A public-health research group is testing whether vaccines can be flown to village clinics that lose their roads in the monsoon. It needs a medical delivery hexacopter drone that carries one packed cold box out, and flies home empty or with a return load. The group builds the aircraft for its own trials, repairs them itself and will change electronics between trials.

A clinic worker loads the box alone, standing, with one hand free. Batteries are exchanged in the field without tools. A failed battery or main fuse must leave enough power to land. People on the ground must be able to read the drone's heading at dusk. Between flights it rides fully assembled in a covered pickup and is made ready without tools.

It is a middle-priced product: cost matters, but less than reliable flights. The maker is a small metal and plastics workshop. It cannot lay up fibre laminates, and the volume does not pay for hardened injection moulds.

| Target or limit | Value |
|---|---|
| Yearly volume | 30 |
| Payload | 4.5 kg, in the clinics' carton of 250 x 184 x 220 mm, kept upright |
| Flight time in cruise, full load | 0.52 h |
| Take-off mass | under 25 kg (licence class) |
| Span over turning propellers | at most 2.1 m (landing mat) |
| Size in the pickup | at most 1.6 x 1.4 x 0.6 m |
| Supply | 44.4 V nominal, for the group's chargers |
| Hard landing, loaded | 5 g |
| Weather | rain showers, 5 to 45 °C |

---

**What the air asks of six rotors**

I budget 19.5 kg empty and 24 kg loaded. Hover thrust is 24 x 9.81 / 6 = 39 N a rotor.

A 23-inch propeller sweeps 0.268 m². Its ideal hover power is 39^1.5 / √(2 x 1.2 x 0.268) ≈ 305 W. At 55% overall efficiency, six rotors draw about 3.3 kW, or 75 A. For cruise I estimate 2.7 kW, still to be measured.

Thrust grows with speed squared. Hover is at 3,800 rpm, so 6,000 rpm gives 39 x (6,000/3,800)² = 97 N. I size the arms for 120 N.

| Per rotor | Needed | Drive gives |
|---|---|---|
| Hover torque | 305 W / 0.65 / 398 rad/s = 1.2 N m | 1.9 N m lasting |
| Torque at 6,000 rpm | 1.2 x 2.5 = 3.0 N m | 4.0 N m peak |

A bought 180 rpm/V outrunner does this directly, so there is no reducer. Its shaft runs in two 8 x 19 x 6 ball bearings.

**Where box, batteries and arms go**

| Choice | Taken | Alternative | Why it loses |
|---|---|---|---|
| Cargo | On top, under a hatch | Slung below | The 220 mm carton needs tall legs, and the worker must kneel under the rotors |
| Arms | Fixed | Folding | The fixed frame fits the pickup; six joints would add play and mass |
| Arm support | Strut from below | Plain cantilever | 120 N x 552 mm = 66 N m at the root, or 1.1 kN on each of two clamps 60 mm apart |
| Propeller | 23 in | 21 in | About 10% more induced power, and flight time is already tight |
| Battery | Two 16 Ah packs | One of 32 Ah | One fault would end the flight |

A 25-inch propeller would save about 8% of induced power. To keep the 77 mm between discs, it needs arms some 50 mm longer, which brings the stored length to about 1.55 m. That is my reserve if flight tests fall short.

The packs' middle lies at 58 mm above ground and the carton's at 321 mm. Together they balance at about 180 mm, not far below the blades at 245 mm. The carton sits 17 mm aft of centre, so loading it moves the balance by only 4.5 x 17 / 24 = 3 mm.

**An arm that is a propped beam**

Each arm is a 27 x 1 mm tube with 30 x 1.4 mm tubes bonded over its ends. Two split clamps hold its root. The strut meets it 400 mm out, and the motor is at 668 mm.

With a hinged root, the strut holds 120 x 552 / 284 = 233 N across the arm. At 28° between them its pull is 0.50 kN; a rigid root raises this to about 0.66 kN. The tray's ear, at a screw hole, has (11.6 − 4.2) x 3 = 22 mm², so it sees 30 MPa of tension. The bending where the ear joins the tray comes on top, and is still to be tested.

Where the outer tube begins, the thin tube sees 27 N m / 512 mm³ = 53 MPa in bending. At the edge of the cross bolt's hole I estimate 90 MPa, still to be tested, against a yield of 240.

The M5 cross bolt pulls about 4 kN. A 7075 bush takes this on its end, 4,000 / 21.8 = 184 MPa against the 240 of the 6061 fitting under it, so the tubes are not crushed. Two ties join the side arms to the front arms.

**Blades that fold**

Each blade turns on an 8 mm steel bush. Its pull at 6,000 rpm is 0.038 kg x 0.12 m x 628² = 1.8 kN, which straightens it. Fixed propellers could also be turned to fit the pickup, but would not give when knocked. Folded inward, the blades lie over their arms.

**Two packs, two paths**

Each pack has its own plug, 125 A fuse, current sensor and pair of 8 AWG leads up to one distribution board. At 39.6 V, nearly spent, hover needs 3,340 / 39.6 = 84 A. One pack gives 110 A.

Six XT60 outlets feed 12 AWG pairs inside the arms. Each pair ends in a fixed socket at the pod. The controller hangs on looped leads while its plug is latched in sight. Battery doors have hinges and quarter-turn latches, so an exchange takes only buckle, plug and latch.

**Loading, and keeping rain out**

The hatch opening is 226 x 307 mm. The carton has 21 mm clear at each side, 14 mm in front and about 6 mm at the cut rear corners. A sling gives a one-hand handle. Two 0.5 N m torque hinges hold the lid.

The lid closes on foam on a raised rim inside a gutter. The shell overhangs the deck and stands on foam squeezed from 2 to 1.4 mm. Over 40 K, nylon and aluminium differ by about 57e-6 x 40 x 268 = 0.6 mm at each end; the deck's 9 mm slots leave the M4 screws 2.5 mm each way. Damp does more: PA6 grows by roughly 0.7% from dry to middling humidity, or 1.7 mm at the end screws, and further in a monsoon. The slots' length is to be worked out again for that.

**Making thirty a year without hard tools**

| Pieces | Material | Process and what it asks |
|---|---|---|
| Hub plates, tray, floor | 6061 | Laser; flat blanks, bends only on the tray's ears |
| Box walls, doors, hatch | 5052 | Laser and brake; it bends tightly |
| Arms, struts, ties, skids | 6061 | Sawn tube, drilled in jigs |
| Clamps, pods, fittings, blade holders | 6061 | Milled; few set-ups, cutter-sized corners |
| Bulkheads, lamp housings, hinge brackets | PA12 | Powder printing; complex shapes, no tool |
| Pivot bushes | 303 stainless | Turned |
| Shell | PA6 | Rotational moulding in a cast skin mould; even wall, rounded corners, openings routed |
| Drip tray | PP | Vacuum forming; 8° draft |
| Seals, pads, stops, rails | Foam | Laser from sheet |

Folding the shell from sheet would put seams across its round ends. The cast mould is the one large tool I accept. Motors, controllers, blades, packs, connectors, the lid's foam strip, the torque hinges and the battery doors' hinges and latches are bought.

**Building and opening it again**

Lower clamps, posts and board go on the lower plate. Arms are built aside with pods and wiring, laid in, capped and plugged in. The deck then closes the hub. Box walls follow, then tray and struts from below, cargo floor, shell, batteries and doors. Propellers go on last. A pod's controller comes down by four screws and two plugs, but its lamp lead has no plug and must be unsoldered. To change the electronics on the deck, the group undoes the shell's plug and twelve screws, then the cargo floor's four.

**Check against the brief**

| Target | Verdict |
|---|---|
| 30 a year | Processes suit it; not costed |
| Payload 4.5 kg, carton upright | Room met; floor and belt to be load-tested |
| 0.52 h | 1.42 kWh / 2.7 kW = 0.526 h, using the whole charge. Missed with a landing reserve: 0.42 h if 20% is kept. To be tested. With that reserve, 0.52 h needs a cruise at 0.8 x 1.42 / 0.52 = 2.2 kW, which 25-inch propellers alone don't reach. A lighter load alone doesn't either: it would be 24 x (2.2 / 2.7)^(2/3) − 19.5 = 1.4 kg, and the cold box without vials weighs 1.9 kg. Question to the group: is 0.42 h enough? |
| Under 25 kg | 24 kg budgeted; to be weighed |
| Span 2.1 m | Met, 1.90 m |
| 1.6 x 1.4 x 0.6 m | Met, 1.45 x 1.27 x 0.55 m, blades folded inward and opened again by hand |
| 44.4 V | Met, 12 cells x 3.7 V |
| Battery or fuse fault | 84 A of 110 A on paper; changeover to be tested. Missed where a short in an arm blows both main fuses. Not shown for a shorted cell, which draws on the sound pack through both fuses: each path must block reverse current, and the model has no device named for it |
| Tool-free battery exchange | Met |
| One-person loading | To be tried at clinics |
| Heading at dusk | Red lamps on the two front pods, pale on four; range to be tested |
| 5 g landing | One skid loaded mid-span: 1,177 N x 222 / 4 / 637 mm³ = 103 MPa. Loaded at its end, it bends most at a screw's holes: 1,177 N x 49 / 440 mm³ = 131 MPa. Whole aircraft to be tested |
| Rain, 5 to 45 °C | To be tested |
| Middle price | Not costed |

These weak spots stay open:
- The packs need 284 Wh/kg, with wrap, leads and protection board included; ordinary lithium-polymer cells of the same mass would miss the flight time clearly. A sample pack must be weighed and discharged first.
- Both supply paths meet on one board, and the arms have no fuses of their own. A short in one arm can blow both main fuses in flight or burn its leads, so each arm outlet needs a fuse that clears first; rating and room on the board are to be worked out, and landing with that arm's rotor stopped is to be tested.
- The shell's 2 mm wall is thin for rotational moulding. The moulder must prove it on trial pieces, or the wall must grow, with its mass.
- If a battery strap is left undone, a 5 g knock brings the box's closed end close to yield, by estimate. A stiffer end wall is to be worked out.
- The skids stand on only 320 x 253 mm, so sloping ground needs care. If they were 238 mm long, a push of 19.5 x 9.81 x 119 / 549 = 41 N on a side pod would tip the empty aircraft; at 320 mm it takes 19.5 x 9.81 x 160 / 508 = 60 N. On a front or rear pod 19.5 x 9.81 x 126.5 / 452 = 54 N is enough. A safe stand is still missed: the skids must be further apart, on cross members, and longer still. Size, mass and landing stress are to be worked out, and the 19.5 kg budget has no room left for them.

The model below still has neither the arm fuses nor the wider stand. I hold back its release until both are in, the open points above are settled and the group has accepted the shorter flight time; a no means a new design.

design.py (build123d, millimetres) builds the pieces and their assembly, and ends with product, the parts list, where each made piece names the folder of its shop programs. Its other words: bodies: what moves as one, the first standing still; joins: how the copies of a body hold; joints: a tree, each at 0 in the pose drawn; after: joints that move first; holds_by: the pair that keeps a setting, or hand, or load; stops: copies that meet at the end of a range; cables: drawn only; order: each copy with the way it comes from, and how far; show: about six seconds of the product at work; in_place: wound, tied or threaded where it sits; carries: the load of its use; yearly: how many are made in a year; spec: the ratings, loads, sizes and flows of such a product; drives: what moves each axis; tools: tool points with their payload; balances: it walks, flies, swims or balances. Part 1 of 4:

FILE: design.py
"""Medical delivery hexacopter: six drive pods on braced arms, a top-loading cargo shell and a battery box beneath. The nose points to -y."""

import functools
import math

from build123d import *


# Screws: clearance holes, pitches, heads (across, high)
CLEAR = {3: 3.4, 4: 4.5, 5: 5.5}
PITCH = {3: 0.5, 4: 0.7, 5: 0.8}
CAP_HEAD = {3: (5.5, 3), 4: (7, 4), 5: (8.5, 5)}
BUTTON_HEAD = {3: (5.7, 1.65), 4: (7.6, 2.2), 5: (9.5, 2.75)}
KEY = {3: 2, 4: 2.5, 5: 3}
TAP_DEPTH = {3: 8, 4: 11, 5: 12}
DRILL_DEPTH = {3: 11, 4: 14}
CLINCH_HOLE = 4.2  # for M3 self-clinching nuts
ACCESS_HOLE = 8.5  # lets an M4 screw and its driver through
STUD_HOLE, STUD_L = 3, 12  # for M3 self-clinching studs
GASKET_SHEET, GASKET_SET = 2, 1.4  # closed-cell foam seals: free, and as their stops leave them

BAY = Rot(0, 0, 90)
SKID, SKID_LENGTH, SQUARE_WALL = 20, 320, 1.5
TRAY_T = 3
TRAY_TOP = SKID + TRAY_T
BOX_W, BOX_L, BOX_T, BOX_BEND = 248, 256, 1.5, 3
BOX_POST, BOX_POST_Y = 12, 111
BOX_POST_X = (BOX_W - BOX_POST) / 2 - BOX_T
END_POST_Y = (BOX_POST - BOX_L) / 2 + BOX_T  # the middle post at the closed end stands against the walls, which meet on it
SEAM_TAB_R, SEAM_SLOT = 7, 6  # each wall is screwed to that post by a tab
DOOR_Y, DOOR_GAP = BOX_POST_Y + BOX_POST / 2, 0.5
WALL_SCREW_Z, DOOR_SCREW_Z = 26, 14  # above and below the box's middle
LEAF_T, LEAF_W, LEAF_H, LEAF_SCREW, KNUCKLE_R, KNUCKLES, DOOR_PIN, DOOR_SWING = 1.5, 13.5, 40, 8, 2.5, 5, 2, 153  # each door hangs on a butt hinge
RIVET_D, RIVET_HOLE, RIVET_HEAD = 3, 3.2, (5.25, 1.8)  # its leaf is riveted on, so that only smooth domes face the pack
DOOR_HINGE_X, DOOR_EDGE, STRIKE_W = BOX_POST_X - LEAF_SCREW, 4.5, 20  # it shuts on a steel strike on the middle post, narrower than the packs' foam rail
TURN_X, TURN_D, TURN_FLATS, TURN_STEM, TURN_NUT, TURN_DEPTH = 22, 12, 10.2, 6, (14, 2), 4  # and is locked by a captive quarter-turn latch
TONGUE_W, TONGUE_T, TONGUE_REACH = 8, 2, 15.5  # that latch's cam
PACK_W, PACK_L, PACK_H, PACK_X, PAD_T = 92, 222, 63, 58, 3
PACK_TOP = TRAY_TOP + PAD_T + PACK_H
STOP_T, RAIL_H, RAIL_PLAY = 10, 20, 1  # foam end stops and side rails for the packs
DOOR_STOP_W, DOOR_STOP_H, DOOR_STOP_ARM, BUCKLE_ROOM = 80, 25, 14, (34, 13)  # the end stop on each door, clear of latch, vents, hinge and buckle
STRAP_W, STRAP_T, STRAP_SLOT = 25, 1.5, 4
PACK_Y = -BOX_L / 2 + BOX_T + STOP_T + STRAP_T + PACK_L / 2
POLE_PITCH, CASE_H, SOCKET_Y, SOCKET_SCREW = 16, 16, 97.5, 8  # battery plugs
SOCKET_X, HOOD_X, HOOD_Z, PAIR_PITCH = -17, 31, 97, 8  # from a pack's middle to its socket and to its leads
NOTCH_W, NOTCH_Z = 82, 92  # lets plug and leads through the door
FUSE_X, FUSE_L, FUSE_SCREW, SENSOR_Y, SENSOR_L, SENSOR_W = 42, 56, 20, -55, 28, 18
GROMMET_HOLE, SENSE_X, SENSE_HOLE = 50, 22, 8

PLATE_T, HUB_GAP, HUB_FLOOR = 2, 52, 117
BOX_TOP = HUB_FLOOR - PLATE_T
BOX_H = BOX_TOP - TRAY_TOP
LEAD_Z = BOX_TOP - CASE_H / 2
BOX_MID, WALL_H = TRAY_TOP + BOX_H / 2, BOX_H - DOOR_GAP
DOOR_SILL, DOOR_H = DOOR_GAP - BOX_H / 2, BOX_H - 4  # the doors swing under the screw heads of the lower plate
DECK_Z = HUB_FLOOR + HUB_GAP
DECK_TOP = DECK_Z + PLATE_T
PLATE_W, PLATE_L = 314, 300
DECK_INSET = 7  # the shell overhangs the deck, so that rain drips off it
DECK_OPENING = 64  # to the flats of the hexagon
CLAMP_R, CLAMP_W, CLAMP_T, CLAMP_BOLT, SPLIT = (86, 146), 48, 12, 19.5, 1
CLAMP_SEAT, CLAMP_STEP, DECK_SCREW, DECK_TAP, DECK_DRILL = 15, 15.5, 11, 7, 9  # the caps of the root clamps
PEG_X, PEG_D, PEG_L, PEG_SINK, PEG_GRIP, PEG_HOLE = 2, 4, 14, 2, 0.02, 4.2  # an off-centre dowel sets each lower clamp on the plate, one way round only
POST_D, POST_R, POST_SIDE, POST_EDGE = 6, 112, 28, 0.3
HUB_WALL_R, HUB_WALL_L, TAB_W, TAB_SIDE, TAB_PLAY = 137, 96, 16, 26, 0.2

ARMS = range(6)
DIHEDRAL = 5
RISE = math.tan(math.radians(DIHEDRAL))
AXIS_Z = HUB_FLOOR + HUB_GAP / 2 - RISE * sum(CLAMP_R) / 2
TUBE_D, TUBE_WALL, INNER_D, INNER_WALL = 30, 1.4, 27, 1
ROOT_S, SLEEVE_END_S, STEP_S, BOLT_S, INNER_END_S, MOTOR_S = 76, 202, 358, 400, 440, 668
PEG_S = (CLAMP_R[0] + PEG_X) / math.cos(math.radians(DIHEDRAL)) - RISE * INNER_D / 2  # the inner clamp's dowel pegs the root here
TUBE_EDGE = 0.4  # lead-in
CROSS_HOLE, CROSS_D, CROSS_BORE, CROSS_SPOT = 8.1, 8, 5.2, 1  # a bush keeps the cross bolt from crushing the tubes
CROSS_FLANGE, CROSS_FLANGE_T, CROSS_SQUEEZE, BUSH_EDGE = 12, 2.5, 0.1, 0.3
CROSS_L = TUBE_D + CROSS_SPOT - CROSS_SQUEEZE

# Struts and ties; U is the distance along a strut from the bend of its ear
STRUT, STRUT_ANGLE, STRUT_START_U, STRUT_END_U = 15, 33, 4, 228
EAR_R, EAR_W, EAR_L, EAR_BEND, EAR_HOLES_U = 158, 11.6, 43, 9, (14, 25, 36)
GUSSET_R = 156  # the corners of the hexagon that spreads the ears' pull into the tray
EAR_CUT = EAR_BEND * math.tan(math.radians(STRUT_ANGLE / 2))  # what the bend takes from each straight
PLUG, PLUG_L, PLUG_HOLES_U = 11.6, 32, (204, 219)
STRUT_DROP = STRUT / 2 - SQUARE_WALL  # the ear lies under the tube's top wall
TIE_R, TIE_Z, TIE_END, TIE_MITRE = 410, 144, 8, 30
TIE_ARMS = (3, 5)  # each tie runs from this arm to the next

# Drive pod, about the point where the motor's axis meets the arm's
POD_R, POD_H, POD_FLAT, POD_EDGE, POD_BLEND = 36, 18, 31, 1.5, 12
TAIL_X, TAIL_W, SHOULDER_X, TAIL_EAR = -86, 46, -44, 6
POD_BORE, PASSAGE_D = TUBE_D, 21
CAP_SCREWS = [(x, y) for x in (-79, -68) for y in (-19, 19)]
CAP_SEAT, CAP_SPOT = 5, 6
POD_PEG_X, POD_PEG_HOLE = -65, 3.2  # a screw from below sets the motor upright
POCKET_BACK, POCKET_FRONT, POCKET_W, POCKET_R, POCKET_TOP = -40, 26, 40, 6.5, 11  # holds the controller, and opens the arm's socket to the fingers
LOBE_W, LOBE_R, LOBE_BLEND = 30, POD_R - 3, 3  # a lobe at each side takes the loop of a supply lead
BULKHEAD_T, BULKHEAD_L, BULKHEAD_WALL, BULKHEAD_FLANGE, BULKHEAD_LAND, BULKHEAD_LIP = 3, 22, 1.5, 29.6, 24, 1.5  # shuts the tube's end, and carries the arm's socket
TUBE_END_X = SHOULDER_X - BULKHEAD_T
POD_SOCKET_X, POD_SOCKET_Z, POD_SOCKET_L, POD_PLUG_L, BARB, BARB_W = -52, 2, 16, 8, 0.6, 5  # the latching plug between arm and controller
BARB_BACK, ROCKER_W, ROCKER_T, ROCKER_AT, WEB_T, WEB_H = 5, 8, 1.5, 1.5, 1, 2.5  # its latch rocks on a web; the barb lies so far behind the socket's mouth, the web so far behind the plug's face
PRESS_AT, PRESS_L, PRESS_H, PRESS_TRAVEL = 4, 6, 10, 1.1  # the latch's press tab, which hangs in the open pocket
BOOT_X, BOOT, SLACK_X, SLACK_R = -6, (6, 11, 7.5), 1, 12.6  # where the controller's leads leave it, and turn
GROOVES_Z, GROOVE_W, GROOVE_DEPTH, GROOVE_TOOL, GROOVE_ARC = (-9, -3, 3, 9), 2, 1.5, 40, (42, 118)
COVER_R, COVER_T, FIN_H, FIN_W, FIN_PITCH, FINS = POD_R - POD_EDGE, 2, 3, 2, 7, 6
COVER_SCREWS = [(x, y) for x in (-19, 19) for y in (-24, 24)]
DRAINS, DRAIN_D = [(POCKET_BACK + 1.5, side * FIN_PITCH) for side in (-1, 1)], 3  # at the low end of the pod
ESC_L, ESC_W, ESC_H, THERMAL_T = 49, 36, 17, 0.5
ESC_Z = THERMAL_T - POD_H
LAMP_TIP, LAMP_W, LENS_X, LENS_W, LENS_TOP, LENS_WALL = 55, 38, 36, 31, -5, 1.5
LENS_L, LENS_H, LENS_CORNER, LENS_EDGE = LAMP_TIP + 1 - LENS_X, POD_H + LENS_TOP + 1, 4.5, 3
LAMP_SCREWS, LED_Z, LED_W, LED_H = [(-9.5, 3), (9.5, 3)], -11.5, 11, 9
LAMP_LEAD, LAMP_LEAD_HOLE, LAMP_CHANNEL = (14.5, 5), 5, 2.8

# Motor
BELL_R, BELL_TOP, BELL_HUB = 35, 43, 45
PILOT_D, PILOT_SEAT, PILOT_Z, MOTOR_CIRCLE, CLIP_HOLE = 44, 44.1, 15, 30, 16
STATOR_R, STATOR_Z, STATOR_H, YOKE_R, STATOR_POST_R, TEETH, MAGNETS = 31, 22, 15, 19, 12, 24, 28
SHAFT_D, BEARING_D, BEARING_W, BEARINGS_Z = 8, 19, 6, (16, 32)
PHASE_X, PHASE_SLOT, PHASE_PLUG, PHASE_NOSE, PHASE_PITCH = 21, (23, 9.5), (22, 8.5), (19, 5.5), 4.4  # the motor's plug, and its way through the pod's roof
PHASE_Z, PHASE_GRIP, PHASE_HEAD, PHASE_SEAT, PHASE_DRAIN = 1, 7.5, (27, 13.5), (28, 14.5), 4  # its hood's mouth; its head lies on a gasket, in a seat that drains to both sides
PHASE_DRAIN_X, HEAD_Z, FLANGE_Z = PHASE_X - 1, PILOT_Z - 1, POD_H + 0.3
SEAT_Z = HEAD_Z - GASKET_SET

# Folding propeller, 23 x 8.8 in
PROP_R = 292
PIVOT_R, HOLDER_W, HOLDER_T, BLOCK_L, HOLDER_CIRCLE, HOLDER_CAP_T = 26, 24, 6, 30, 18, 2.5
ROOT_T, ROOT_R, BUSH_D, WASHER_D, WASHER_T = 6, 10.5, 8, 20, 0.5
WAVE_GAP, WAVE_T = 0.6, 0.5  # room for a wave washer, and its height as drawn
BLOCK_H, HOLDER_BORE = ROOT_T + 2 * WASHER_T + WAVE_GAP, SHAFT_D + 0.05
BUSH_SEAT, BUSH_SEAT_L, BUSH_OUTSIDE, BUSH_FLANGE, BUSH_FLANGE_T, BUSH_PROUD = BUSH_D + 0.03, HOLDER_T - 0.5, BUSH_D - 0.08, 11, 1.2, 0.1
BUSH_L = HOLDER_T + BLOCK_H + HOLDER_CAP_T + BUSH_PROUD
BLADE_Z = BELL_HUB + HOLDER_T + WASHER_T + ROOT_T / 2
HOLDER_TOP = BELL_HUB + HOLDER_T + BLOCK_H
# radius, leading edge, trailing edge, thickness, blade angle, camber in per cent
BLADE_ROWS = [(36, 9, -9, 5, 0, 0), (42, 11, -12, 5.6, 4, 0), (50, 14, -23, 5.6, 14, 2), (60, 17, -28, 5.4, 20, 3), (85, 20, -29, 5, 22, 4), (120, 21, -26, 4.4, 16.5, 4),
              (170, 19, -21, 3.6, 12, 4), (220, 16, -15, 2.8, 9, 4), (260, 12, -11, 2.2, 8, 4), (283, 8, -9, 1.6, 7, 3), (PROP_R, 2, -7, 1, 7, 2)]
PROP_ANGLES = (100, 3, 149, 161, 175, 178)
FOLD = 90

SHELL_W, SHELL_L, SHELL_TOP, SHOULDER_R, FOOT_R = 330, 536, 490, 38, 6
SHELL_T = 2
NOSE_CREASE, TAIL_CREASE, SLOPE = -146, 214, 45
END_Y = (SHELL_L - SHELL_W) / 2  # the centres of the half-round ends
SPACER_D = 12  # foam lies between shell and deck; a DIN 988 shim ring at each screw sets its squeeze
SHELL_FOOT = DECK_TOP + GASKET_SET
FLANGE_CORNERS = [(152, 16), (138, 34), (138, 126), (112, 178), (45, 232)]  # a quarter of the opening in the foot
ANCHOR_R, ANCHOR_ANGLES, ANCHOR_SLOT, SIDE_ANCHOR = 150, (22, 75, 105, 158), 9, (149, 55)
LOOP_Y, LOOP_ZS, LOOP_L, LOOP_W, LOOP_H, LOOP_T, LOOP_SCREW = -50, (222, 370), 38, 8, 5, 1.5, 15
BUTTON_X, BUTTON_Y, BUTTON_HOLE = 35, 244, 7.2  # on the tail's slope, above the rotors

HATCH_W, HATCH_KNEE, HATCH_TAIL_W, HATCH_GAP = 256, 128, 136, 1.5
HATCH_T, HATCH_BEND, HATCH_RELIEF, HATCH_LIP = 1.2, 2, 1.5, 10  # its edges are turned down
GUTTER, GUTTER_R, GUTTER_DRAFT, RIM_INSET, RIM_R, CREST_R = 12, 2, 5, 5, 3.5, 4  # a gutter round a raised rim leads rain off over nose and tail
MELT_R = 2  # the melt rounds the corners inside
GASKET_INSET, GASKET_W, GASKET_T, GASKET_GAP = RIM_INSET + RIM_R, 6, 6, 4  # free, and as the shut hatch leaves it
RECESS = HATCH_T + GASKET_GAP
LEDGE_DROP = RECESS + SHELL_T
OPENING_W, OPENING_FRONT, OPENING_BACK, OPENING_R = 226, -122, 185, 6
HINGE_X, HINGE_Y, HINGE_DROP, HINGE_W, NECK_R, NECK_T, HATCH_SWING = 102, -160, 29, 8, 46, 8, 110
HINGE_PIN, HINGE_GRIP, HINGE_HEX, CHEEK_T, HINGE_PLAY = 4, 0.04, 8, 12, 0.3
HINGE_STUDS, STUD_PAD, BRACKET_PAD, BRACKET_SCREW, LEDGE_SCREW = (60, 110), 5, 4, 19, 5.5
KNOB_Y, KNOB_D, KNOB_H, KNOB_NECK, KNOB_NECK_H, KNOB_EDGE = 168, 18, 9, 12, 4, 1
STEM_D, STEM_FLATS, LATCH_DROP, CAM_T, CAM_W, CAM_REACH = 7.9, 6, 19, 3, 14, 27
SPIGOT_HOLE, SPIGOT_D, SEAL_SEAT, SEAL_DEPTH, LATCH_STUD = 12.8, 12.5, 10.3, 2, 19
RAMP, RAMP_L, KEEPER_W, KEEPER_SCREW = 6, 20, 16, 30
KNOB_WASHER_T = 1.6
KNOB_LIFT = KNOB_WASHER_T + WAVE_GAP

# Satellite antenna
MAST_Y, MAST_D, MAST_WALL, MAST_Z, MAST_L, PUCK_D, PUCK_Z, PUCK_H = 283, 6, 1.4, 402, 130, 68, 528, 17
FOOT_Z, FOOT_ANGLE, FOOT_PAD, MAST_LEAD_HOLE = 388, 5, 4, 13  # the hole passes the antenna's plug

# Electronics and cargo floor
BOARD_FLAT, BOARD_T, BOARD_POST_H, BOARD_POSTS = 46, 2, 17, [(x, y) for x in (-39, 39) for y in (-22.5, 22.5)]
BOARD_TOP = HUB_FLOOR + BOARD_POST_H + BOARD_T
XT60_R, XT60_PITCH, XT60_HOLE, XT60_W, XT60_H, XT60_FACE, XT60_BACK = 38.5, 7.2, 2.7, 15.5, 8.2, 7.65, 23.5
XT60_NOSE_W, XT60_NOSE_H, XT60_NOSE_L = 13.8, 6.6, 7.7
XT30_AT, XT30_PITCH, XT30_HOLE, XT30_H = [(-10, -27), (10, -27)], 5, 1.8, 17
INLET_X, INLET_PITCH, INLET_HOLE, VOLTS_AT, PLUG_GRIP = 8, 10, 5, (0, -43), 0.04
SHEET_T = 2
FC_Y, FC_W, FC_L, FC_H, DAMPER_H, DAMPER_HOLE = -137, 44, 84, 16, 12, 7
DAMPERS = [(x, FC_Y + y) for x in (-46, 46) for y in (-40, 40)]
FC_Z = DECK_TOP + DAMPER_H + SHEET_T
REGULATOR_X, REGULATOR_Y, REGULATOR = 80, -166, (22, 44, 14)
RADIO_X, RADIO_Y, RECEIVER, MODEM = 32, 172, (24, 44, 11), (30, 56, 13)
AERIAL_Y, AERIAL_HOLE = 221, 6.5
COUPLER_Y, COUPLER, SHELL_PLUG = 176, (14, 12, 7), (11, 4.5)
LOOM_H, CLIPS = 20, [(x, y) for x in (-74.5, 74.5) for y in (-45, 45)]
CARGO_Y, CARGO, CARD_T, FOAM_T, CARTON, GEL_T = 17, (250, 184, 220), 2, 20, (102, 102, 52), 18
FLOOR_W, FLOOR_L, FLOOR_POST_D, FLOOR_POST_H, FLOOR_HOLE, FLOOR_PITCH = 228, 266, 8, 35, 44, 60
FLOOR_POSTS = [(x, CARGO_Y + y) for x in (-108, 108) for y in (-118, 118)]
FLOOR_Z = DECK_TOP + FLOOR_POST_H
FLOOR_TOP = FLOOR_Z + SHEET_T
DRIP_W, DRIP_L, DRIP_H, DRIP_T, DRIP_DRAFT, SUMP_DEPTH = 194, 258, 25, 1.5, 8, 5
BELT_X, PARK_Z, SLING_X, HANDLE_H = 105, 420, 85, 30

UP = (Align.CENTER, Align.CENTER, Align.MIN)
DOWN = (Align.CENTER, Align.CENTER, Align.MAX)
FLIP = Rot(180, 0, 0)


# Places

def polar(r, angle, side=0):
    """The point at radius r, so far to the left of that direction."""
    a = math.radians(angle)
    return r * math.cos(a) - side * math.sin(a), r * math.sin(a) + side * math.cos(a)


def at(place, x=0, y=0, z=0):
    return tuple((place * Pos(x, y, z)).position)


def way(place, x=0, y=0, z=0):
    return tuple((Vector(at(place, x, y, z)) - place.position).normalized())


def spoke(k):
    return Rot(0, 0, 60 * k)


def arm(k):
    return spoke(k) * Pos(0, 0, AXIS_Z) * Rot(0, -DIHEDRAL, 0)


def strut(k):
    return spoke(k) * Pos(EAR_R, 0, TRAY_TOP) * Rot(0, -STRUT_ANGLE, 0)


def tie(k):
    return Rot(0, 0, 60 * k + 30) * Pos(polar(TIE_R, 30)[0], 0, TIE_Z - STRUT / 2) * Rot(0, 0, 90)


def pod(k):
    return arm(k) * Pos(MOTOR_S, 0, 0)


def rotor(k):
    return pod(k) * Rot(0, 0, PROP_ANGLES[k])


def pivot(k, j):
    return rotor(k) * Rot(0, 0, 180 * j) * Pos(PIVOT_R, 0, BLADE_Z)


def outlet(k):
    return spoke(k) * Pos(XT60_R, 0, BOARD_TOP)


def door_screws(place, x, y):
    """A pair of screws on a post, or of rivets on a door, z pointing out of the box."""
    return [place * Pos(x, y, z) * Rot(-90, 0, 0) for z in (-DOOR_SCREW_Z, DOOR_SCREW_Z)]


def tail_wall(angle):
    """On the shell's tail at the mast foot, z pointing out of the wall."""
    return Pos(0, END_Y, FOOT_Z) * Rot(0, 0, angle) * Pos(0, SHELL_W / 2, 0) * Rot(-90, 0, 0)


CLAMP_BOLTS = [polar(r, 60 * k, side) for k in ARMS for r in CLAMP_R for side in (-CLAMP_BOLT, CLAMP_BOLT)]
HUB_POSTS = [polar(POST_R, 60 * k + 30, side) for k in ARMS for side in (-POST_SIDE, POST_SIDE)]
CORNER_POSTS = [at(BAY, x, y)[:2] for x in (-BOX_POST_X, BOX_POST_X) for y in (-BOX_POST_Y, BOX_POST_Y)]
MIDDLE_POSTS = [at(BAY, 0, y)[:2] for y in (END_POST_Y, BOX_POST_Y)]
BOX_POSTS = CORNER_POSTS + MIDDLE_POSTS  # one beside each ear
PEGS = [polar(r + PEG_X, 60 * k) for r in CLAMP_R[::-1] for k in ARMS]
DECK_SCREWS = [polar(r, 60 * k, side) for k in ARMS for r in CLAMP_R for side in (-DECK_SCREW, DECK_SCREW)]
SOCKETS = [BAY * Pos(x + SOCKET_X, SOCKET_Y, LEAD_Z) for x in (-PACK_X, PACK_X)]
FUSES, SENSORS = ([BAY * Pos(x, y, LEAD_Z) * Rot(0, 0, 90) for x in (-FUSE_X, FUSE_X)] for y in (0, SENSOR_Y))
SOCKET_SCREWS = [at(place, side * x)[:2] for places, x in ((SOCKETS + SENSORS, SOCKET_SCREW), (FUSES, FUSE_SCREW)) for place in places for side in (-1, 1)]
SENSE_AT = [at(BAY, x, SENSOR_Y)[:2] for x in (-SENSE_X, SENSE_X)]
CLOSED_END = BAY * Pos(0, -BOX_L / 2, BOX_MID) * Rot(0, 0, 180)  # on the walls' seam, y pointing out
DOORWAY = BAY * Pos(0, DOOR_Y, BOX_MID)  # on the posts' faces, y pointing out
DOORS = [DOORWAY * Pos(0, LEAF_T + BOX_T / 2, 0) * Rot(0, 0, turn) * Rot(90, 0, 0) * Pos(0, 0, -BOX_T / 2) for turn in (180, 0)]
DOOR_STOPS = [DOORWAY * Pos(0, LEAF_T - STOP_T / 2, 0) * Rot(0, 0, turn) * Rot(90, 0, 0) * Pos(0, 0, -STOP_T / 2) for turn in (180, 0)]
DOOR_SIDES = [DOORWAY * Rot(0, turn, 0) for turn in (180, 0)]  # x points to that door's hinge
DOOR_HINGES = [place * Pos(DOOR_HINGE_X, KNUCKLE_R, 0) for place in DOOR_SIDES]
DOOR_LATCHES = [place * Pos(TURN_X, LEAF_T + BOX_T, 0) * Rot(-90, 0, 0) for place in DOOR_SIDES]
INLETS = [at(BAY, 0, y)[:2] for y in (-INLET_X, INLET_X)]  # plus, minus
SIDE_ANCHORS = [(x * SIDE_ANCHOR[0], y * SIDE_ANCHOR[1]) for x in (-1, 1) for y in (-1, 1)]
ANCHORS = [(x, end * (END_Y + y)) for end in (-1, 1) for x, y in (polar(ANCHOR_R, a) for a in ANCHOR_ANGLES)] + SIDE_ANCHORS
MOTOR_SCREWS = [polar(MOTOR_CIRCLE / 2, 45 + 90 * i) for i in range(4)]
HOLDER_SCREWS = [polar(HOLDER_CIRCLE / 2, 45 + 90 * i) for i in range(4)]
PIVOTS = [(-PIVOT_R, 0), (PIVOT_R, 0)]
TALL, SHORT = (HUB_GAP / 2 + side * RISE * (CLAMP_R[1] - CLAMP_R[0]) / 2 for side in (1, -1))  # heights of the clamps' bores
HATCH_CORNERS = [(-HATCH_W / 2, NOSE_CREASE), (HATCH_W / 2, NOSE_CREASE), (HATCH_W / 2, HATCH_KNEE), (HATCH_TAIL_W / 2, TAIL_CREASE), (-HATCH_TAIL_W / 2, TAIL_CREASE), (-HATCH_W / 2, HATCH_KNEE)]
HATCH = Pos(0, 0, SHELL_TOP) * Rot(0, 180, 0)
HATCH_STUDS = [(x, HINGE_Y + y) for x in (-HINGE_X, HINGE_X) for y in HINGE_STUDS] + [(x, KNOB_Y) for x in (-LATCH_STUD, LATCH_STUD)]
HINGES = [Pos(x, HINGE_Y, SHELL_TOP - HINGE_DROP) for x in (-HINGE_X, HINGE_X)]
BRACKETS = [place * Pos(-side * (HINGE_W / 2 + HINGE_PLAY + CHEEK_T / 2), 0, 0) for place, side in zip(HINGES, (-1, 1))]
INSERTS = [place * Rot(0, 90 * side, 0) for place, side in zip(BRACKETS, (-1, 1))]  # each goes in from the middle
LATCH = Pos(0, KNOB_Y, SHELL_TOP) * Rot(0, 0, 180)
KEEPER_Y = KNOB_Y - OPENING_BACK - KEEPER_W / 2
LEDGE_SCREWS = [(at(place, x)[0], OPENING_FRONT - LEDGE_SCREW) for place in BRACKETS for x in (-BRACKET_SCREW, BRACKET_SCREW)] + [at(LATCH, x, KEEPER_Y)[:2] for x in (-KEEPER_SCREW, KEEPER_SCREW)]
BUTTON = Pos(BUTTON_X, BUTTON_Y, SHELL_TOP - (BUTTON_Y - TAIL_CREASE) * math.tan(math.radians(SLOPE))) * Rot(-SLOPE, 0, 0)
LOOPS = [Pos(-SHELL_W / 2, LOOP_Y, z) * Rot(0, -90, 0) for z in LOOP_ZS]
LOOP_SCREWS = [place * Pos(x, 0, 0) for place in LOOPS for x in (-LOOP_SCREW, LOOP_SCREW)]
FLOOR = Pos(0, CARGO_Y, FLOOR_TOP)
HOLD = FLOOR * Pos(0, 0, DRIP_T + STRAP_T) * Rot(0, 0, 90)


def tapped(d, depth, drilled):
    """What a blind tapped hole takes away, from z = 0 downward."""
    with BuildPart() as hole:
        Cylinder(d / 2, depth, align=DOWN)
        Cylinder((d - PITCH[d]) / 2, drilled, align=DOWN)
    return hole.part


# Hub

def hub_holes():
    """What both hub plates have: holes for the posts, slots for the walls."""
    with BuildSketch() as holes:
        with Locations(HUB_POSTS):
            Circle(CLEAR[3] / 2)
        with PolarLocations(HUB_WALL_R, len(ARMS), start_angle=30), Locations((0, -TAB_SIDE), (0, TAB_SIDE)):
            Rectangle(PLATE_T + TAB_PLAY, TAB_W + TAB_PLAY)
    return holes.sketch


def make_lower_plate():
    with BuildPart() as plate:
        with BuildSketch():
            RectangleRounded(PLATE_W, PLATE_L, 10)
            add(hub_holes(), mode=Mode.SUBTRACT)
            Circle(GROMMET_HOLE / 2, mode=Mode.SUBTRACT)
            with Locations(SENSE_AT):
                Circle(SENSE_HOLE / 2, mode=Mode.SUBTRACT)
            with Locations(BOX_POSTS + CLAMP_BOLTS):
                Circle(CLEAR[4] / 2, mode=Mode.SUBTRACT)
            with Locations(PEGS):
                Circle(PEG_HOLE / 2, mode=Mode.SUBTRACT)
            with Locations(SIDE_ANCHORS):
                Circle(ACCESS_HOLE / 2, mode=Mode.SUBTRACT)
            with Locations(BOARD_POSTS + SOCKET_SCREWS):
                Circle(CLEAR[3] / 2, mode=Mode.SUBTRACT)
        extrude(amount=PLATE_T)
    return plate.part


def deck_opening(margin=0):
    with BuildSketch() as opening:
        RegularPolygon(DECK_OPENING + margin, 6, major_radius=False, rotation=30)
        fillet(opening.vertices(), 15 + margin)
    return opening.sketch


def deck_sketch():
    with BuildSketch() as outline:
        SlotOverall(SHELL_L - 2 * DECK_INSET, SHELL_W - 2 * DECK_INSET, rotation=90)
    return outline.sketch


def make_deck():
    with BuildPart() as deck:
        with BuildSketch():
            add(deck_sketch())
            add(hub_holes(), mode=Mode.SUBTRACT)
            add(deck_opening(), mode=Mode.SUBTRACT)
            with Locations([Pos(x, y) * Rot(0, 0, math.degrees(math.atan2(y, x))) for x, y in ANCHORS]):
                SlotOverall(ANCHOR_SLOT, CLEAR[4], mode=Mode.SUBTRACT)  # the nylon shell swells with heat and wet
            with Locations(FLOOR_POSTS + DECK_SCREWS):
                Circle(CLEAR[3] / 2, mode=Mode.SUBTRACT)
            with Locations(DAMPERS):
                Circle(DAMPER_HOLE / 2, mode=Mode.SUBTRACT)
            with Locations((-RADIO_X, AERIAL_Y), (RADIO_X, AERIAL_Y)):
                Circle(AERIAL_HOLE / 2, mode=Mode.SUBTRACT)  # SMA bulkhead
        extrude(amount=PLATE_T)
    return deck.part


def edging(opening, thick):
    """Rubber channel on the edge of an opening, in a plate that lies on z = 0."""
    with BuildPart() as trim:
        extrude(Plane.XY.offset(-1) * (opening(2) - opening(-1)), amount=thick + 2)
        extrude(opening(3) - opening(), amount=thick, mode=Mode.SUBTRACT)
    return trim.part


def make_hub_wall():
    with BuildPart() as wall:
        with BuildSketch() as outline:
            with Locations((-TAB_SIDE, 0), (TAB_SIDE, 0)):
                Rectangle(TAB_W, HUB_GAP + 2 * PLATE_T - 1)
            chamfer(outline.vertices(), 1)
            Rectangle(HUB_WALL_L, HUB_GAP - TAB_PLAY)
            with GridLocations(12, 0, 3, 1):
                SlotOverall(24, 4, rotation=90, mode=Mode.SUBTRACT)  # cooling air for the board
        extrude(amount=PLATE_T)
    return wall.part


def post(d, length):
    with BuildPart() as spacer:
        Cylinder(d / 2, length, align=UP)
        chamfer(spacer.edges().filter_by(GeomType.CIRCLE), POST_EDGE)
        with Locations(Pos(0, 0, length), FLIP):
            add(tapped(3, TAP_DEPTH[3], DRILL_DEPTH[3]), mode=Mode.SUBTRACT)
    return spacer.part


def make_hub_post():
    return post(POST_D, HUB_GAP)


def make_board_post():
    return post(POST_D, BOARD_POST_H)


def make_floor_post():
    return post(FLOOR_POST_D, FLOOR_POST_H)


def clamp_sketch():
    with BuildSketch() as plan:
        RectangleRounded(CLAMP_T, CLAMP_W, 2)
    return plan.sketch


def clamp_blank(bore_z):
    """Half a root clamp, standing on the face that meets its hub plate."""
    with BuildPart() as half:
        extrude(clamp_sketch(), amount=bore_z - SPLIT / 2)
        with Locations(Pos(0, 0, bore_z) * Rot(0, 90 - DIHEDRAL, 0)):
            Cylinder(TUBE_D / 2, 2 * CLAMP_T, mode=Mode.SUBTRACT)
    return half.part


def lower_clamp(bore_z):
    """Dowelled and screwed to the lower plate. Its two holes are tapped from both ends: the cap's bolts come from above."""
    with BuildPart() as half:
        add(clamp_blank(bore_z))
        with GridLocations(0, 2 * CLAMP_BOLT, 1, 2), Locations(Pos(0, 0, bore_z - SPLIT / 2), FLIP):
            add(tapped(4, TAP_DEPTH[4], bore_z), mode=Mode.SUBTRACT)
        with Locations((PEG_X, 0, 0)):
            Cylinder((PEG_D - PEG_GRIP) / 2, bore_z, align=UP, mode=Mode.SUBTRACT)
    return half.part


def clamp_cap(bore_z):
    """Closes on its arm before the deck goes on; the deck is then screwed to its crown."""
    with BuildPart() as cap:
        add(clamp_blank(bore_z))
        with GridLocations(0, 2 * CLAMP_STEP + CLAMP_T, 1, 2):
            Box(CLAMP_T, CLAMP_T, bore_z - CLAMP_SEAT, align=UP, mode=Mode.SUBTRACT)
        with GridLocations(0, 2 * CLAMP_BOLT, 1, 2):
            Cylinder(CLEAR[4] / 2, bore_z, align=UP, mode=Mode.SUBTRACT)
        with GridLocations(0, 2 * DECK_SCREW, 1, 2), Locations(FLIP):
            add(tapped(3, DECK_TAP, DECK_DRILL), mode=Mode.SUBTRACT)
    return cap.part


def make_tall_clamp():
    return lower_clamp(TALL)


def make_short_clamp():
    return lower_clamp(SHORT)


def make_tall_clamp_cap():
    return clamp_cap(TALL)


def make_short_clamp_cap():
    return clamp_cap(SHORT)


# Arms

def round_tube(d, wall, length, holes=()):
    """Along x from 0. holes: (x, diameter), through both walls."""
    with BuildPart() as tube:
        with BuildSketch(Plane.YZ):
            Circle(d / 2)
            Circle(d / 2 - wall, mode=Mode.SUBTRACT)
        extrude(amount=length)
        for x, hole in holes:
            with Locations((x, 0, 0)):
                Cylinder(hole / 2, d, mode=Mode.SUBTRACT)
    return tube.part


ROOT_SLEEVE = dict(d=TUBE_D, wall=TUBE_WALL, length=SLEEVE_END_S - ROOT_S, holes=[(PEG_S - ROOT_S, CLEAR[4])])
INNER_TUBE = dict(d=INNER_D, wall=INNER_WALL, length=INNER_END_S - ROOT_S, holes=[(PEG_S - ROOT_S, CLEAR[4]), (BOLT_S - ROOT_S, CROSS_HOLE)])
OUTER_TUBE = dict(d=TUBE_D, wall=TUBE_WALL, length=MOTOR_S + TUBE_END_X - STEP_S, holes=[(BOLT_S - STEP_S, CROSS_HOLE), (MOTOR_S + POD_PEG_X - STEP_S, POD_PEG_HOLE)])


def make_root_sleeve():
    return round_tube(**ROOT_SLEEVE)


def make_inner_tube():
    """Root sleeve and outer tube are bonded over it with epoxy, 0.1 thick, which leaves the arm no play."""
    with BuildPart() as tube:
        add(round_tube(**INNER_TUBE))
        for end in tube.faces().filter_by(Plane.YZ):
            chamfer(end.outer_wire().edges(), TUBE_EDGE)
    return tube.part


def make_outer_tube():
    return round_tube(**OUTER_TUBE)


def make_tube_grommet():
    bore = INNER_D / 2 - INNER_WALL
    with BuildPart() as grommet:
        with BuildSketch():
            Polygon((-1.5, bore - 1.5), (-1.5, INNER_D / 2 - 1.5), (0, INNER_D / 2 - TUBE_EDGE), (0, bore + 0.2), (5, bore + 0.2), (6, bore - 0.5), (6, bore - 1.5), align=None)
        revolve(axis=Axis.X)
    return grommet.part


def make_cross_bush():
    """Lines the two tubes up while they are bonded, and is in place before the leads are drawn past it.
    Its flange draws the arm a tenth into the strut's fitting; then its end bottoms and takes the bolt's pull (4 N m)."""
    with BuildPart() as bush:
        Cylinder(CROSS_FLANGE / 2, CROSS_FLANGE_T, align=UP)
        Cylinder(CROSS_D / 2, CROSS_L, align=DOWN)
        ends = bush.edges().group_by(Axis.Z)
        chamfer(ends[0] + ends[-1], BUSH_EDGE)
        Hole(CROSS_BORE / 2)
    return bush.part


def make_arm_bulkhead():
    """Bonded into the tube's end, down to its flange, and clocked by the peg's hole. The socket is potted in it, against two lips; the pod's shoulder stops on its land."""
    spigot, tip, floor = TUBE_D / 2 - TUBE_WALL - 0.15, -BULKHEAD_L, POD_SOCKET_X - TUBE_END_X
    hollow, back, seat = spigot - BULKHEAD_WALL, floor - BULKHEAD_LIP, BULKHEAD_T - GASKET_SET
    with BuildPart() as bulkhead:
        add(turned((0, back), (hollow, back), (hollow, tip), (spigot - 0.5, tip), (spigot, tip + 0.5), (spigot, 0), (BULKHEAD_FLANGE / 2, 0), (BULKHEAD_FLANGE / 2, seat),
                   (BULKHEAD_LAND / 2, seat), (BULKHEAD_LAND / 2, BULKHEAD_T), (0, BULKHEAD_T)))
        extrude(Pos(0, POD_SOCKET_Z, floor) * keyed_nose(XT60_W + 0.3, XT60_H + 0.3), amount=BULKHEAD_T - floor, mode=Mode.SUBTRACT)
        with BuildSketch(Plane.XY.offset(back)), Locations((0, POD_SOCKET_Z)):
            RectangleRounded(XT60_W - 2 * BULKHEAD_LIP, XT60_H, 2)
        extrude(amount=BULKHEAD_LIP, mode=Mode.SUBTRACT)
        with Locations(Pos(0, 0, POD_PEG_X - TUBE_END_X) * Rot(90, 0, 0)):
            Cylinder(CLEAR[3] / 2, TUBE_D, align=UP, mode=Mode.SUBTRACT)
    return bulkhead.part


def make_arm_seal():
    """Lies round the bulkhead's land, against the pod's shoulder: rain that gets under the pod's cap stays outside."""
    return ring(BULKHEAD_LAND + 0.2, BULKHEAD_FLANGE, GASKET_SHEET)


# Battery box, skids, struts and ties

def tray_sketch():
    with BuildSketch() as flat:
        RectangleRounded(BOX_L, BOX_W, BOX_BEND + BOX_T)
        RegularPolygon(GUSSET_R, len(ARMS))
        with PolarLocations(EAR_R - EAR_CUT, len(ARMS)):
            Rectangle(50, EAR_W, align=(Align.MAX, Align.CENTER))
        fillet([v for v in flat.vertices() if math.hypot(v.X, v.Y) < EAR_R - EAR_CUT - 1], 3)
        with Locations(BOX_POSTS):
            Circle(CLEAR[4] / 2, mode=Mode.SUBTRACT)
        with Locations([BAY * Pos(x, PACK_Y + end * (PACK_L + STRAP_SLOT) / 2) for x in (-PACK_X, PACK_X) for end in (-1, 1)]):
            RectangleRounded(STRAP_W + 3, STRAP_SLOT, 1.5, mode=Mode.SUBTRACT)  # for the straps, beyond the packs' ends; they drain the box too
    return flat.sketch


def ear_sketch():
    """An ear beyond its bend, x being U."""
    with BuildSketch() as ear:
        with Locations((EAR_CUT, 0)):
            Rectangle(EAR_L - EAR_CUT, EAR_W, align=(Align.MIN, Align.CENTER))
        fillet(ear.vertices().group_by(Axis.X)[-1], 3)
        with Locations([(u, 0) for u in EAR_HOLES_U]):
            Circle(CLINCH_HOLE / 2, mode=Mode.SUBTRACT)
    return ear.sketch


def make_battery_tray():
    """The box's floor, shut under the packs against stones and stubble. Its six ears go into the struts, so that their pulls meet in one plate."""
    start = EAR_R - EAR_CUT
    with BuildPart() as ear:
        with BuildSketch(Plane.YZ.offset(start)):
            Rectangle(EAR_W, TRAY_T, align=(Align.CENTER, Align.MIN))
        revolve(axis=Axis((start, 0, TRAY_T + EAR_BEND), (0, -1, 0)), revolution_arc=STRUT_ANGLE)
        extrude(Pos(0, 0, -SKID) * strut(0) * ear_sketch(), amount=-TRAY_T)
    with BuildPart() as tray:
        extrude(tray_sketch(), amount=TRAY_T)
        with PolarLocations(0, len(ARMS)):
            add(ear.part)
    return tray.part


def seam_sketches():
    """At the closed end: a wall's tab, and what is cut away for its screw and for the other wall's tab."""
    with BuildSketch() as tab, Locations((0, DOOR_SCREW_Z)):
        Circle(SEAM_TAB_R)
    with BuildSketch() as cuts:
        with Locations((0, DOOR_SCREW_Z)):
            SlotOverall(SEAM_SLOT, CLEAR[4])  # takes up the scatter of the bend
        with Locations((0, -DOOR_SCREW_Z)):
            Circle(SEAM_TAB_R + DOOR_GAP)
    return tab.sketch, cuts.sketch


def make_box_wall():
    """One side of the box and half its closed end, which backs a pack's stop and is screwed to the middle post. Turned over, it is the other side."""
    (tab, cuts), end = seam_sketches(), Plane.XZ.offset(BOX_L / 2 - BOX_T)
    with BuildPart() as wall:
        with BuildSketch() as plan:
            with Locations((0, -BOX_L / 2)):
                Rectangle(BOX_W, BOX_L / 2 + DOOR_Y, align=(Align.CENTER, Align.MIN))
            fillet(plan.vertices().group_by(Axis.Y)[0], BOX_BEND + BOX_T)
            split(bisect_by=Plane.YZ.offset(DOOR_GAP / 2))
            with Locations((0, BOX_L / 2 + BOX_T)):
                RectangleRounded(BOX_W - 2 * BOX_T, 2 * BOX_L, BOX_BEND, mode=Mode.SUBTRACT)
        extrude(amount=WALL_H / 2, both=True)
        extrude(end * tab, amount=BOX_T)
        extrude(end * cuts, amount=BOX_T, mode=Mode.SUBTRACT)
        with Locations(Plane.YZ), GridLocations(2 * BOX_POST_Y, 2 * WALL_SCREW_Z, 2, 2):
            Cylinder(CLEAR[4] / 2, BOX_W, mode=Mode.SUBTRACT)
    return wall.part


def door_notch(margin=0):
    with BuildSketch() as notch:
        with Locations((PACK_X, NOTCH_Z - BOX_MID - margin)):
            RectangleRounded(NOTCH_W + 2 * margin, BOX_H, 4 + margin, align=(Align.CENTER, Align.MIN))
    return notch.sketch


def make_box_door():
    """One for each pack; turned about, it is the other."""
    with BuildPart() as door:
        with BuildSketch():
            with Locations((DOOR_EDGE, DOOR_SILL)):
                RectangleRounded(DOOR_HINGE_X - KNUCKLE_R - DOOR_GAP - DOOR_EDGE, DOOR_H, 2, align=Align.MIN)
            with Locations([(DOOR_HINGE_X - LEAF_SCREW, z) for z in (-DOOR_SCREW_Z, DOOR_SCREW_Z)]):
                Circle(RIVET_HOLE / 2, mode=Mode.SUBTRACT)
            with Locations((TURN_X, 0)):
                add(turn_sketch(0.2), mode=Mode.SUBTRACT)
            with Locations((PACK_X, 0)), GridLocations(18, 0, 3, 1):
                SlotOverall(30, 5, rotation=90, mode=Mode.SUBTRACT)  # vents
            add(door_notch(), mode=Mode.SUBTRACT)
        extrude(amount=BOX_T)
    return door.part


def hinge_leaf(side):
    """About the pin. side 1: the leaf on the post, with the odd knuckles and the pin; -1: the door's."""
    pitch = LEAF_H / KNUCKLES
    own, others = ([(0, 0, (n - KNUCKLES // 2) * pitch) for n in range(first, KNUCKLES, 2)] for first in (0, 1)[::side])
    with BuildPart() as leaf:
        with Locations((side * LEAF_W / 2, LEAF_T / 2 - KNUCKLE_R, 0)):
            Box(LEAF_W, LEAF_T, LEAF_H)
        with Locations(own):
            Cylinder(KNUCKLE_R, pitch)
        with Locations(others):
            Box(2 * KNUCKLE_R + 0.4, 2 * KNUCKLE_R + 0.4, pitch + 0.2 * (side < 0), mode=Mode.SUBTRACT)
        if side > 0:
            Cylinder(DOOR_PIN / 2, LEAF_H)
        else:
            Hole(DOOR_PIN / 2 + 0.05)
        with Locations(door_screws(Pos(), side * LEAF_SCREW, 0)):
            Hole((CLEAR[4] if side > 0 else RIVET_HOLE) / 2)
    return leaf.part


def make_door_strike():
    with BuildPart() as strike:
        with BuildSketch():
            RectangleRounded(STRIKE_W, LEAF_H, 2)
            with GridLocations(0, 2 * DOOR_SCREW_Z, 1, 2):
                Circle(CLEAR[4] / 2, mode=Mode.SUBTRACT)
        extrude(amount=LEAF_T)
    return strike.part


def turn_sketch(play=0):
    """The threaded body of a door's latch; two flats keep it from turning in the door."""
    with BuildSketch() as section:
        Circle((TURN_D + play) / 2)
        Rectangle(2 * TURN_D, TURN_FLATS + play, mode=Mode.INTERSECT)
    return section.sketch


def make_door_latch_housing():
    """From the door's outside, at z = 0. The lug at its inner end stops the cam at each end of the quarter turn."""
    with BuildPart() as housing:
        Cylinder(TURN_D / 2 + 2, 2, align=UP)
        chamfer(housing.edges().sort_by(Axis.Z)[-1], 0.8)
        extrude(turn_sketch(), amount=-TURN_DEPTH - TONGUE_T)
        with BuildSketch(Plane.XY.offset(-TURN_DEPTH)):
            Circle(TONGUE_W / 2 + 0.1)
            with Locations((0, TONGUE_W / 2), (TONGUE_W / 2, 0)):
                Rectangle(TURN_D, TURN_D, align=Align.MAX)
        extrude(amount=-TONGUE_T, mode=Mode.SUBTRACT)
        Hole(TURN_STEM / 2 + 0.05)
    return housing.part


def make_door_latch_wing():
    with BuildPart() as wing:
        add(turned((0, -TURN_DEPTH - 0.1), (TURN_STEM / 2, -TURN_DEPTH - 0.1), (TURN_STEM / 2, 2), (TURN_D / 2, 2), (TURN_D / 2, 4), (0, 4)))
        with BuildSketch(Plane.XZ), Locations((0, 3)):
            RectangleRounded(TURN_D + 6, 11, 3, align=(Align.CENTER, Align.MIN))
        extrude(amount=1.5, both=True)
        with Locations((0, 0, -TURN_DEPTH)):
            Box(4, 4, TONGUE_T + 0.1, align=DOWN)
    return wing.part

def make_door_latch_cam():
    """Sits on the stem's square, under its screw. Its chamfered pad rides up behind the strike, and the latch's spring draws the door onto it."""
    top, pad = -TURN_DEPTH - 0.1, 3
    with BuildPart() as cam:
        with BuildSketch(Plane.XY.offset(top)):
            Circle(TONGUE_REACH)
            Rectangle(TONGUE_REACH, TONGUE_W, align=(Align.MAX, Align.CENTER), mode=Mode.INTERSECT)
            Circle(TONGUE_W / 2)
            Rectangle(4, 4, mode=Mode.SUBTRACT)
        extrude(amount=-TONGUE_T)
        with Locations((0, 0, top - TONGUE_T)):
            Cylinder(TONGUE_W / 2 - 0.5, 1.5, align=DOWN)
        with Locations((pad + 0.1 - TONGUE_REACH, 0, top)):
            Cone(pad, pad - 1.5, -top - BOX_T - LEAF_T, align=UP)
    return cam.part


def make_door_trim():
    with BuildPart() as trim:
        add(edging(door_notch, BOX_T))
        with Locations((0, DOOR_SILL + DOOR_H / 2, 0)):
            Box(BOX_W, DOOR_H, 10, mode=Mode.INTERSECT)
    return trim.part


def make_box_post():
    with BuildPart() as bar:
        Box(BOX_POST, BOX_POST, BOX_H)
        with Locations(Pos(0, 0, BOX_H / 2), Pos(0, 0, -BOX_H / 2) * FLIP):
            add(tapped(4, TAP_DEPTH[4], DRILL_DEPTH[4]), mode=Mode.SUBTRACT)
        with Locations(Plane.YZ), Locations((0, -WALL_SCREW_Z), (0, WALL_SCREW_Z)):
            Cylinder(2, BOX_POST, mode=Mode.SUBTRACT)
        with Locations(Plane.XZ), Locations((0, -DOOR_SCREW_Z), (0, DOOR_SCREW_Z)):
            Cylinder(2, BOX_POST, mode=Mode.SUBTRACT)
    return bar.part


def square_tube(size, x0, x1, top=(), bottom=(), side=(), screw=4, mitre=0):
    """Along x. Screw holes in the top and in the -y wall, access holes in the bottom."""
    with BuildPart() as tube:
        with BuildSketch(Plane.YZ.offset(x0 - size)):
            Rectangle(size, size)
            Rectangle(size - 2 * SQUARE_WALL, size - 2 * SQUARE_WALL, mode=Mode.SUBTRACT)
        extrude(amount=x1 - x0 + 2 * size)
        for x, angle in ((x0, -mitre), (x1, 180 + mitre)):
            split(bisect_by=Plane((x, 0, 0), z_dir=(*polar(1, angle), 0)))
        for places, d, turn in ((top, CLEAR[screw], 0), (bottom, ACCESS_HOLE, 180), (side, CLEAR[4], 90)):
            for x in places:
                with Locations(Pos(x, 0, 0) * Rot(turn, 0, 0)):
                    Cylinder(d / 2, size, align=UP, mode=Mode.SUBTRACT)
    return tube.part


SKID_TUBE = dict(size=SKID, x0=-SKID_LENGTH / 2, x1=SKID_LENGTH / 2, top=(-BOX_POST_Y, BOX_POST_Y), bottom=(-BOX_POST_Y, BOX_POST_Y))
STRUT_TUBE = dict(size=STRUT, x0=STRUT_START_U, x1=STRUT_END_U, top=EAR_HOLES_U, side=PLUG_HOLES_U, screw=3)
TIE_TUBE = dict(size=STRUT, x0=-TIE_R / 2 - TIE_END, x1=TIE_R / 2 + TIE_END, top=(-TIE_R / 2, TIE_R / 2), bottom=(-TIE_R / 2, TIE_R / 2), mitre=TIE_MITRE)


def make_skid():
    return square_tube(**SKID_TUBE)


def make_strut():
    return square_tube(**STRUT_TUBE)


def make_tie():
    return square_tube(**TIE_TUBE)


TO_FITTING = (arm(0) * Pos(BOLT_S, 0, 0)).inverse()  # from the product to the fitting's own frame
FITTING_PLUG = TO_FITTING * strut(0) * Pos(0, 0, -STRUT_DROP)
FITTING_TIE = TO_FITTING * Pos(TIE_R, 0, TIE_Z)
FITTING_TOP = -TUBE_D / 2 + 1


def fitting_sketch():
    """Seen from the side: the plug, the seat under the arm and the level face for a tie."""
    def meet(place, z, level):
        a, b = Vector(at(place, 0, 0, z)), Vector(way(place, x=1))
        return a + b * ((level - a.Z) / b.Z)

    heel = meet(strut(0), -STRUT_DROP - PLUG / 2, TIE_Z)
    toe = at(FITTING_TIE, TIE_END + 4)
    corners = [at(FITTING_PLUG, STRUT_END_U - PLUG_L, 0, PLUG / 2), at(FITTING_PLUG, STRUT_END_U - PLUG_L, 0, -PLUG / 2), at(TO_FITTING, *heel), toe,
               (toe[0], 0, FITTING_TOP), tuple(meet(FITTING_PLUG, PLUG / 2, FITTING_TOP))]
    with BuildSketch() as side:
        Polygon([(x, z) for x, _, z in corners], align=None)
        by_x = side.vertices().sort_by(Axis.X)
        fillet(by_x[3], 20)
        chamfer(side.vertices().sort_by(Axis.X)[:2], 1)
    return side.sketch


def make_strut_fitting():
    with BuildPart() as fitting:
        extrude(Plane.XZ * fitting_sketch(), amount=PLUG / 2, both=True)
        Cylinder(TUBE_D / 2, 200, rotation=(0, 90, 0), mode=Mode.SUBTRACT)
        Cylinder(2.5, 100, mode=Mode.SUBTRACT)
        Cylinder(CROSS_HOLE / 2, TUBE_D + 2 * CROSS_SPOT, mode=Mode.SUBTRACT)
        with Locations(FITTING_TIE):
            Cylinder(2, 40, mode=Mode.SUBTRACT)
        with Locations([FITTING_PLUG * Pos(u, 0, 0) * Rot(90, 0, 0) for u in PLUG_HOLES_U]):
            Cylinder(2, 2 * PLUG, mode=Mode.SUBTRACT)
    return fitting.part


def make_battery_pad():
    with BuildPart() as pad:
        with BuildSketch():
            RectangleRounded(PACK_W - 4, PACK_L - 4, 4)
        extrude(amount=PAD_T)
    return pad.part


def make_battery_stop():
    with BuildPart() as stop:
        with BuildSketch():
            RectangleRounded(PACK_W - 4, 50, 4)
        extrude(amount=STOP_T)
    return stop.part


def make_door_stop():
    """Stiff foam, bonded inside the door; turned about, it is the other door's. It lies on the strap, and takes the pack's sideways push before latch or hinge can."""
    edge, foot = DOOR_HINGE_X - LEAF_W - 1, PACK_TOP - PACK_H - BOX_MID
    with BuildPart() as stop:
        with BuildSketch() as outline:
            with Locations((edge, foot)):
                Rectangle(DOOR_STOP_W, DOOR_STOP_H, align=(Align.MAX, Align.MIN))
                Rectangle(DOOR_STOP_ARM, PACK_H - 2, align=(Align.MAX, Align.MIN))
            with Locations((PACK_X, foot + DOOR_STOP_H)):
                Rectangle(*BUCKLE_ROOM, align=(Align.CENTER, Align.MAX), mode=Mode.SUBTRACT)
            fillet(outline.vertices(), 2)
        extrude(amount=STOP_T)
    return stop.part


def battery_rail(x0, x1, post_x, far_y=-BOX_POST_Y):
    """Stiff foam along the packs' sides. It takes their push in the direction of flight, and its ends cover the corners of two posts."""
    with BuildPart() as rail:
        with BuildSketch() as plan:
            with Locations((x0, (far_y + BOX_POST_Y) / 2)):
                Rectangle(x1 - x0, BOX_POST_Y - far_y + BOX_POST - 1, align=(Align.MIN, Align.CENTER))
            chamfer([v for v in plan.vertices() if abs(v.X - post_x) > BOX_POST / 2], 2)
            with Locations((post_x, far_y), (post_x, BOX_POST_Y)):
                Rectangle(BOX_POST + 0.5, BOX_POST + 0.5, mode=Mode.SUBTRACT)
        extrude(amount=RAIL_H)
    return rail.part


def make_middle_rail():
    half = PACK_X - PACK_W / 2 - RAIL_PLAY
    return battery_rail(-half, half, 0, END_POST_Y)


def make_side_rail():
    return battery_rail(PACK_X + PACK_W / 2 + RAIL_PLAY, BOX_W / 2 - BOX_T - 1, BOX_POST_X)


def make_battery():
    with BuildPart() as pack:
        Box(PACK_W, PACK_L, PACK_H, align=UP)
        fillet(pack.edges().filter_by(Axis.Y), 4)
        with Locations((HOOD_X, PACK_L / 2 - 7, PACK_H)):
            Box(2 * PAIR_PITCH + 2, 14, HOOD_Z - PACK_TOP + 4, align=UP)  # the leads leave this hood
    return pack.part


def webbing(width, height, broad):
    """A closed loop round width x height, with its buckle on top."""
    with BuildPart() as loop:
        with BuildSketch(Plane.XZ):
            RectangleRounded(width + 2 * STRAP_T, height + 2 * STRAP_T, STRAP_T)
            Rectangle(width, height, mode=Mode.SUBTRACT)
        extrude(amount=broad / 2, both=True)
        with Locations((0, 0, height / 2 + STRAP_T)):
            Box(30, broad + 6, 3, align=UP)
    return loop.part


def make_battery_strap():
    """Runs round the pack's length, so that its buckle lies behind the door."""
    return webbing(PACK_TOP - SKID, PACK_L, STRAP_W)


def hanging_case(length, width, screw):
    """A case under the lower plate, with its leads at z = 0."""
    with BuildPart() as case:
        Box(length, width, CASE_H)
        with Locations((0, 0, CASE_H / 2)), GridLocations(2 * screw, 0, 2, 1):
            Hole(1.5, 7)
    return case.part


def make_battery_socket():
    with BuildPart() as socket:
        add(hanging_case(2 * POLE_PITCH + 2, 20, SOCKET_SCREW))
        with BuildSketch(Plane.XZ.offset(-10)):
            add(keyed_nose(2 * POLE_PITCH - 2 - PLUG_GRIP, 11 - PLUG_GRIP))
        extrude(amount=8, mode=Mode.SUBTRACT)
    return socket.part


def make_battery_plug():
    with BuildPart() as plug:
        with BuildSketch(Plane.XZ.offset(-10)):
            add(keyed_nose(2 * POLE_PITCH - 2, 11))
        extrude(amount=8)
        with BuildSketch(Plane.XZ.offset(-10)):
            RectangleRounded(2 * POLE_PITCH + 2, CASE_H - 4, 3)
        extrude(amount=-22)
    return plug.part


def make_main_fuse():
    return hanging_case(FUSE_L, 24, FUSE_SCREW)


def make_current_sensor():
    return hanging_case(SENSOR_L, SENSOR_W, SOCKET_SCREW)


def plate_grommet(hole):
    r = hole / 2
    with BuildPart() as grommet:
        with BuildSketch(Plane.XZ):
            Polygon((r - 1.5, -1.5), (r + 1.5, -1.5), (r + 1.5, 0), (r, 0), (r, PLATE_T), (r + 1, PLATE_T), (r + 0.3, PLATE_T + 1.5), (r - 1.5, PLATE_T + 1.5), align=None)
        revolve(axis=Axis.Z)
    return grommet.part


# Drive pod

def pod_sketch():
    with BuildSketch() as plan:
        Circle(POD_R)
        Rectangle(-TAIL_X, TAIL_W, align=(Align.MAX, Align.CENTER))
        fillet([v for v in plan.vertices() if TAIL_X < v.X < -1], POD_BLEND)
        split(bisect_by=Plane.YZ.offset(POD_FLAT), keep=Keep.BOTTOM)
    return plan.sketch


def tail_sketch():
    """The section of the tube clamp: a ring with an ear on each side."""
    reach = math.hypot(TAIL_W / 2, TAIL_EAR)
    touch = polar(POD_H, math.degrees(math.atan2(TAIL_EAR, TAIL_W / 2) + math.acos(POD_H / reach)))
    with BuildSketch() as section:
        Circle(POD_H)
        Polygon((TAIL_W / 2, -TAIL_EAR), (TAIL_W / 2, TAIL_EAR), touch, (-touch[0], touch[1]), (-TAIL_W / 2, TAIL_EAR), (-TAIL_W / 2, -TAIL_EAR),
                (-touch[0], -touch[1]), (touch[0], -touch[1]), align=None)
    return section.sketch


def bay_sketch():
    with BuildSketch() as bay:
        with Locations((POCKET_BACK, 0)):
            RectangleRounded(POCKET_FRONT - POCKET_BACK, POCKET_W, POCKET_R, align=(Align.MIN, Align.CENTER))
    return bay.sketch


def lobes_sketch():
    with BuildSketch() as lobes:
        Circle(LOBE_R)
        Rectangle(LOBE_W, 2 * POD_R, mode=Mode.INTERSECT)
        fillet(lobes.vertices(), POCKET_R)
    return lobes.sketch


def pocket_sketch():
    with BuildSketch() as pocket:
        add(bay_sketch())
        add(lobes_sketch())
        fillet([v for v in pocket.vertices() if math.isclose(abs(v.X), LOBE_W / 2) and math.isclose(abs(v.Y), POCKET_W / 2)], LOBE_BLEND)
    return pocket.sketch


def phase_sketch(size, margin=0):
    """An oval about the motor's plug."""
    with BuildSketch() as oval:
        with Locations((PHASE_X, 0)):
            SlotOverall(size[0] + margin, size[1] + margin, rotation=90)
    return oval.sketch
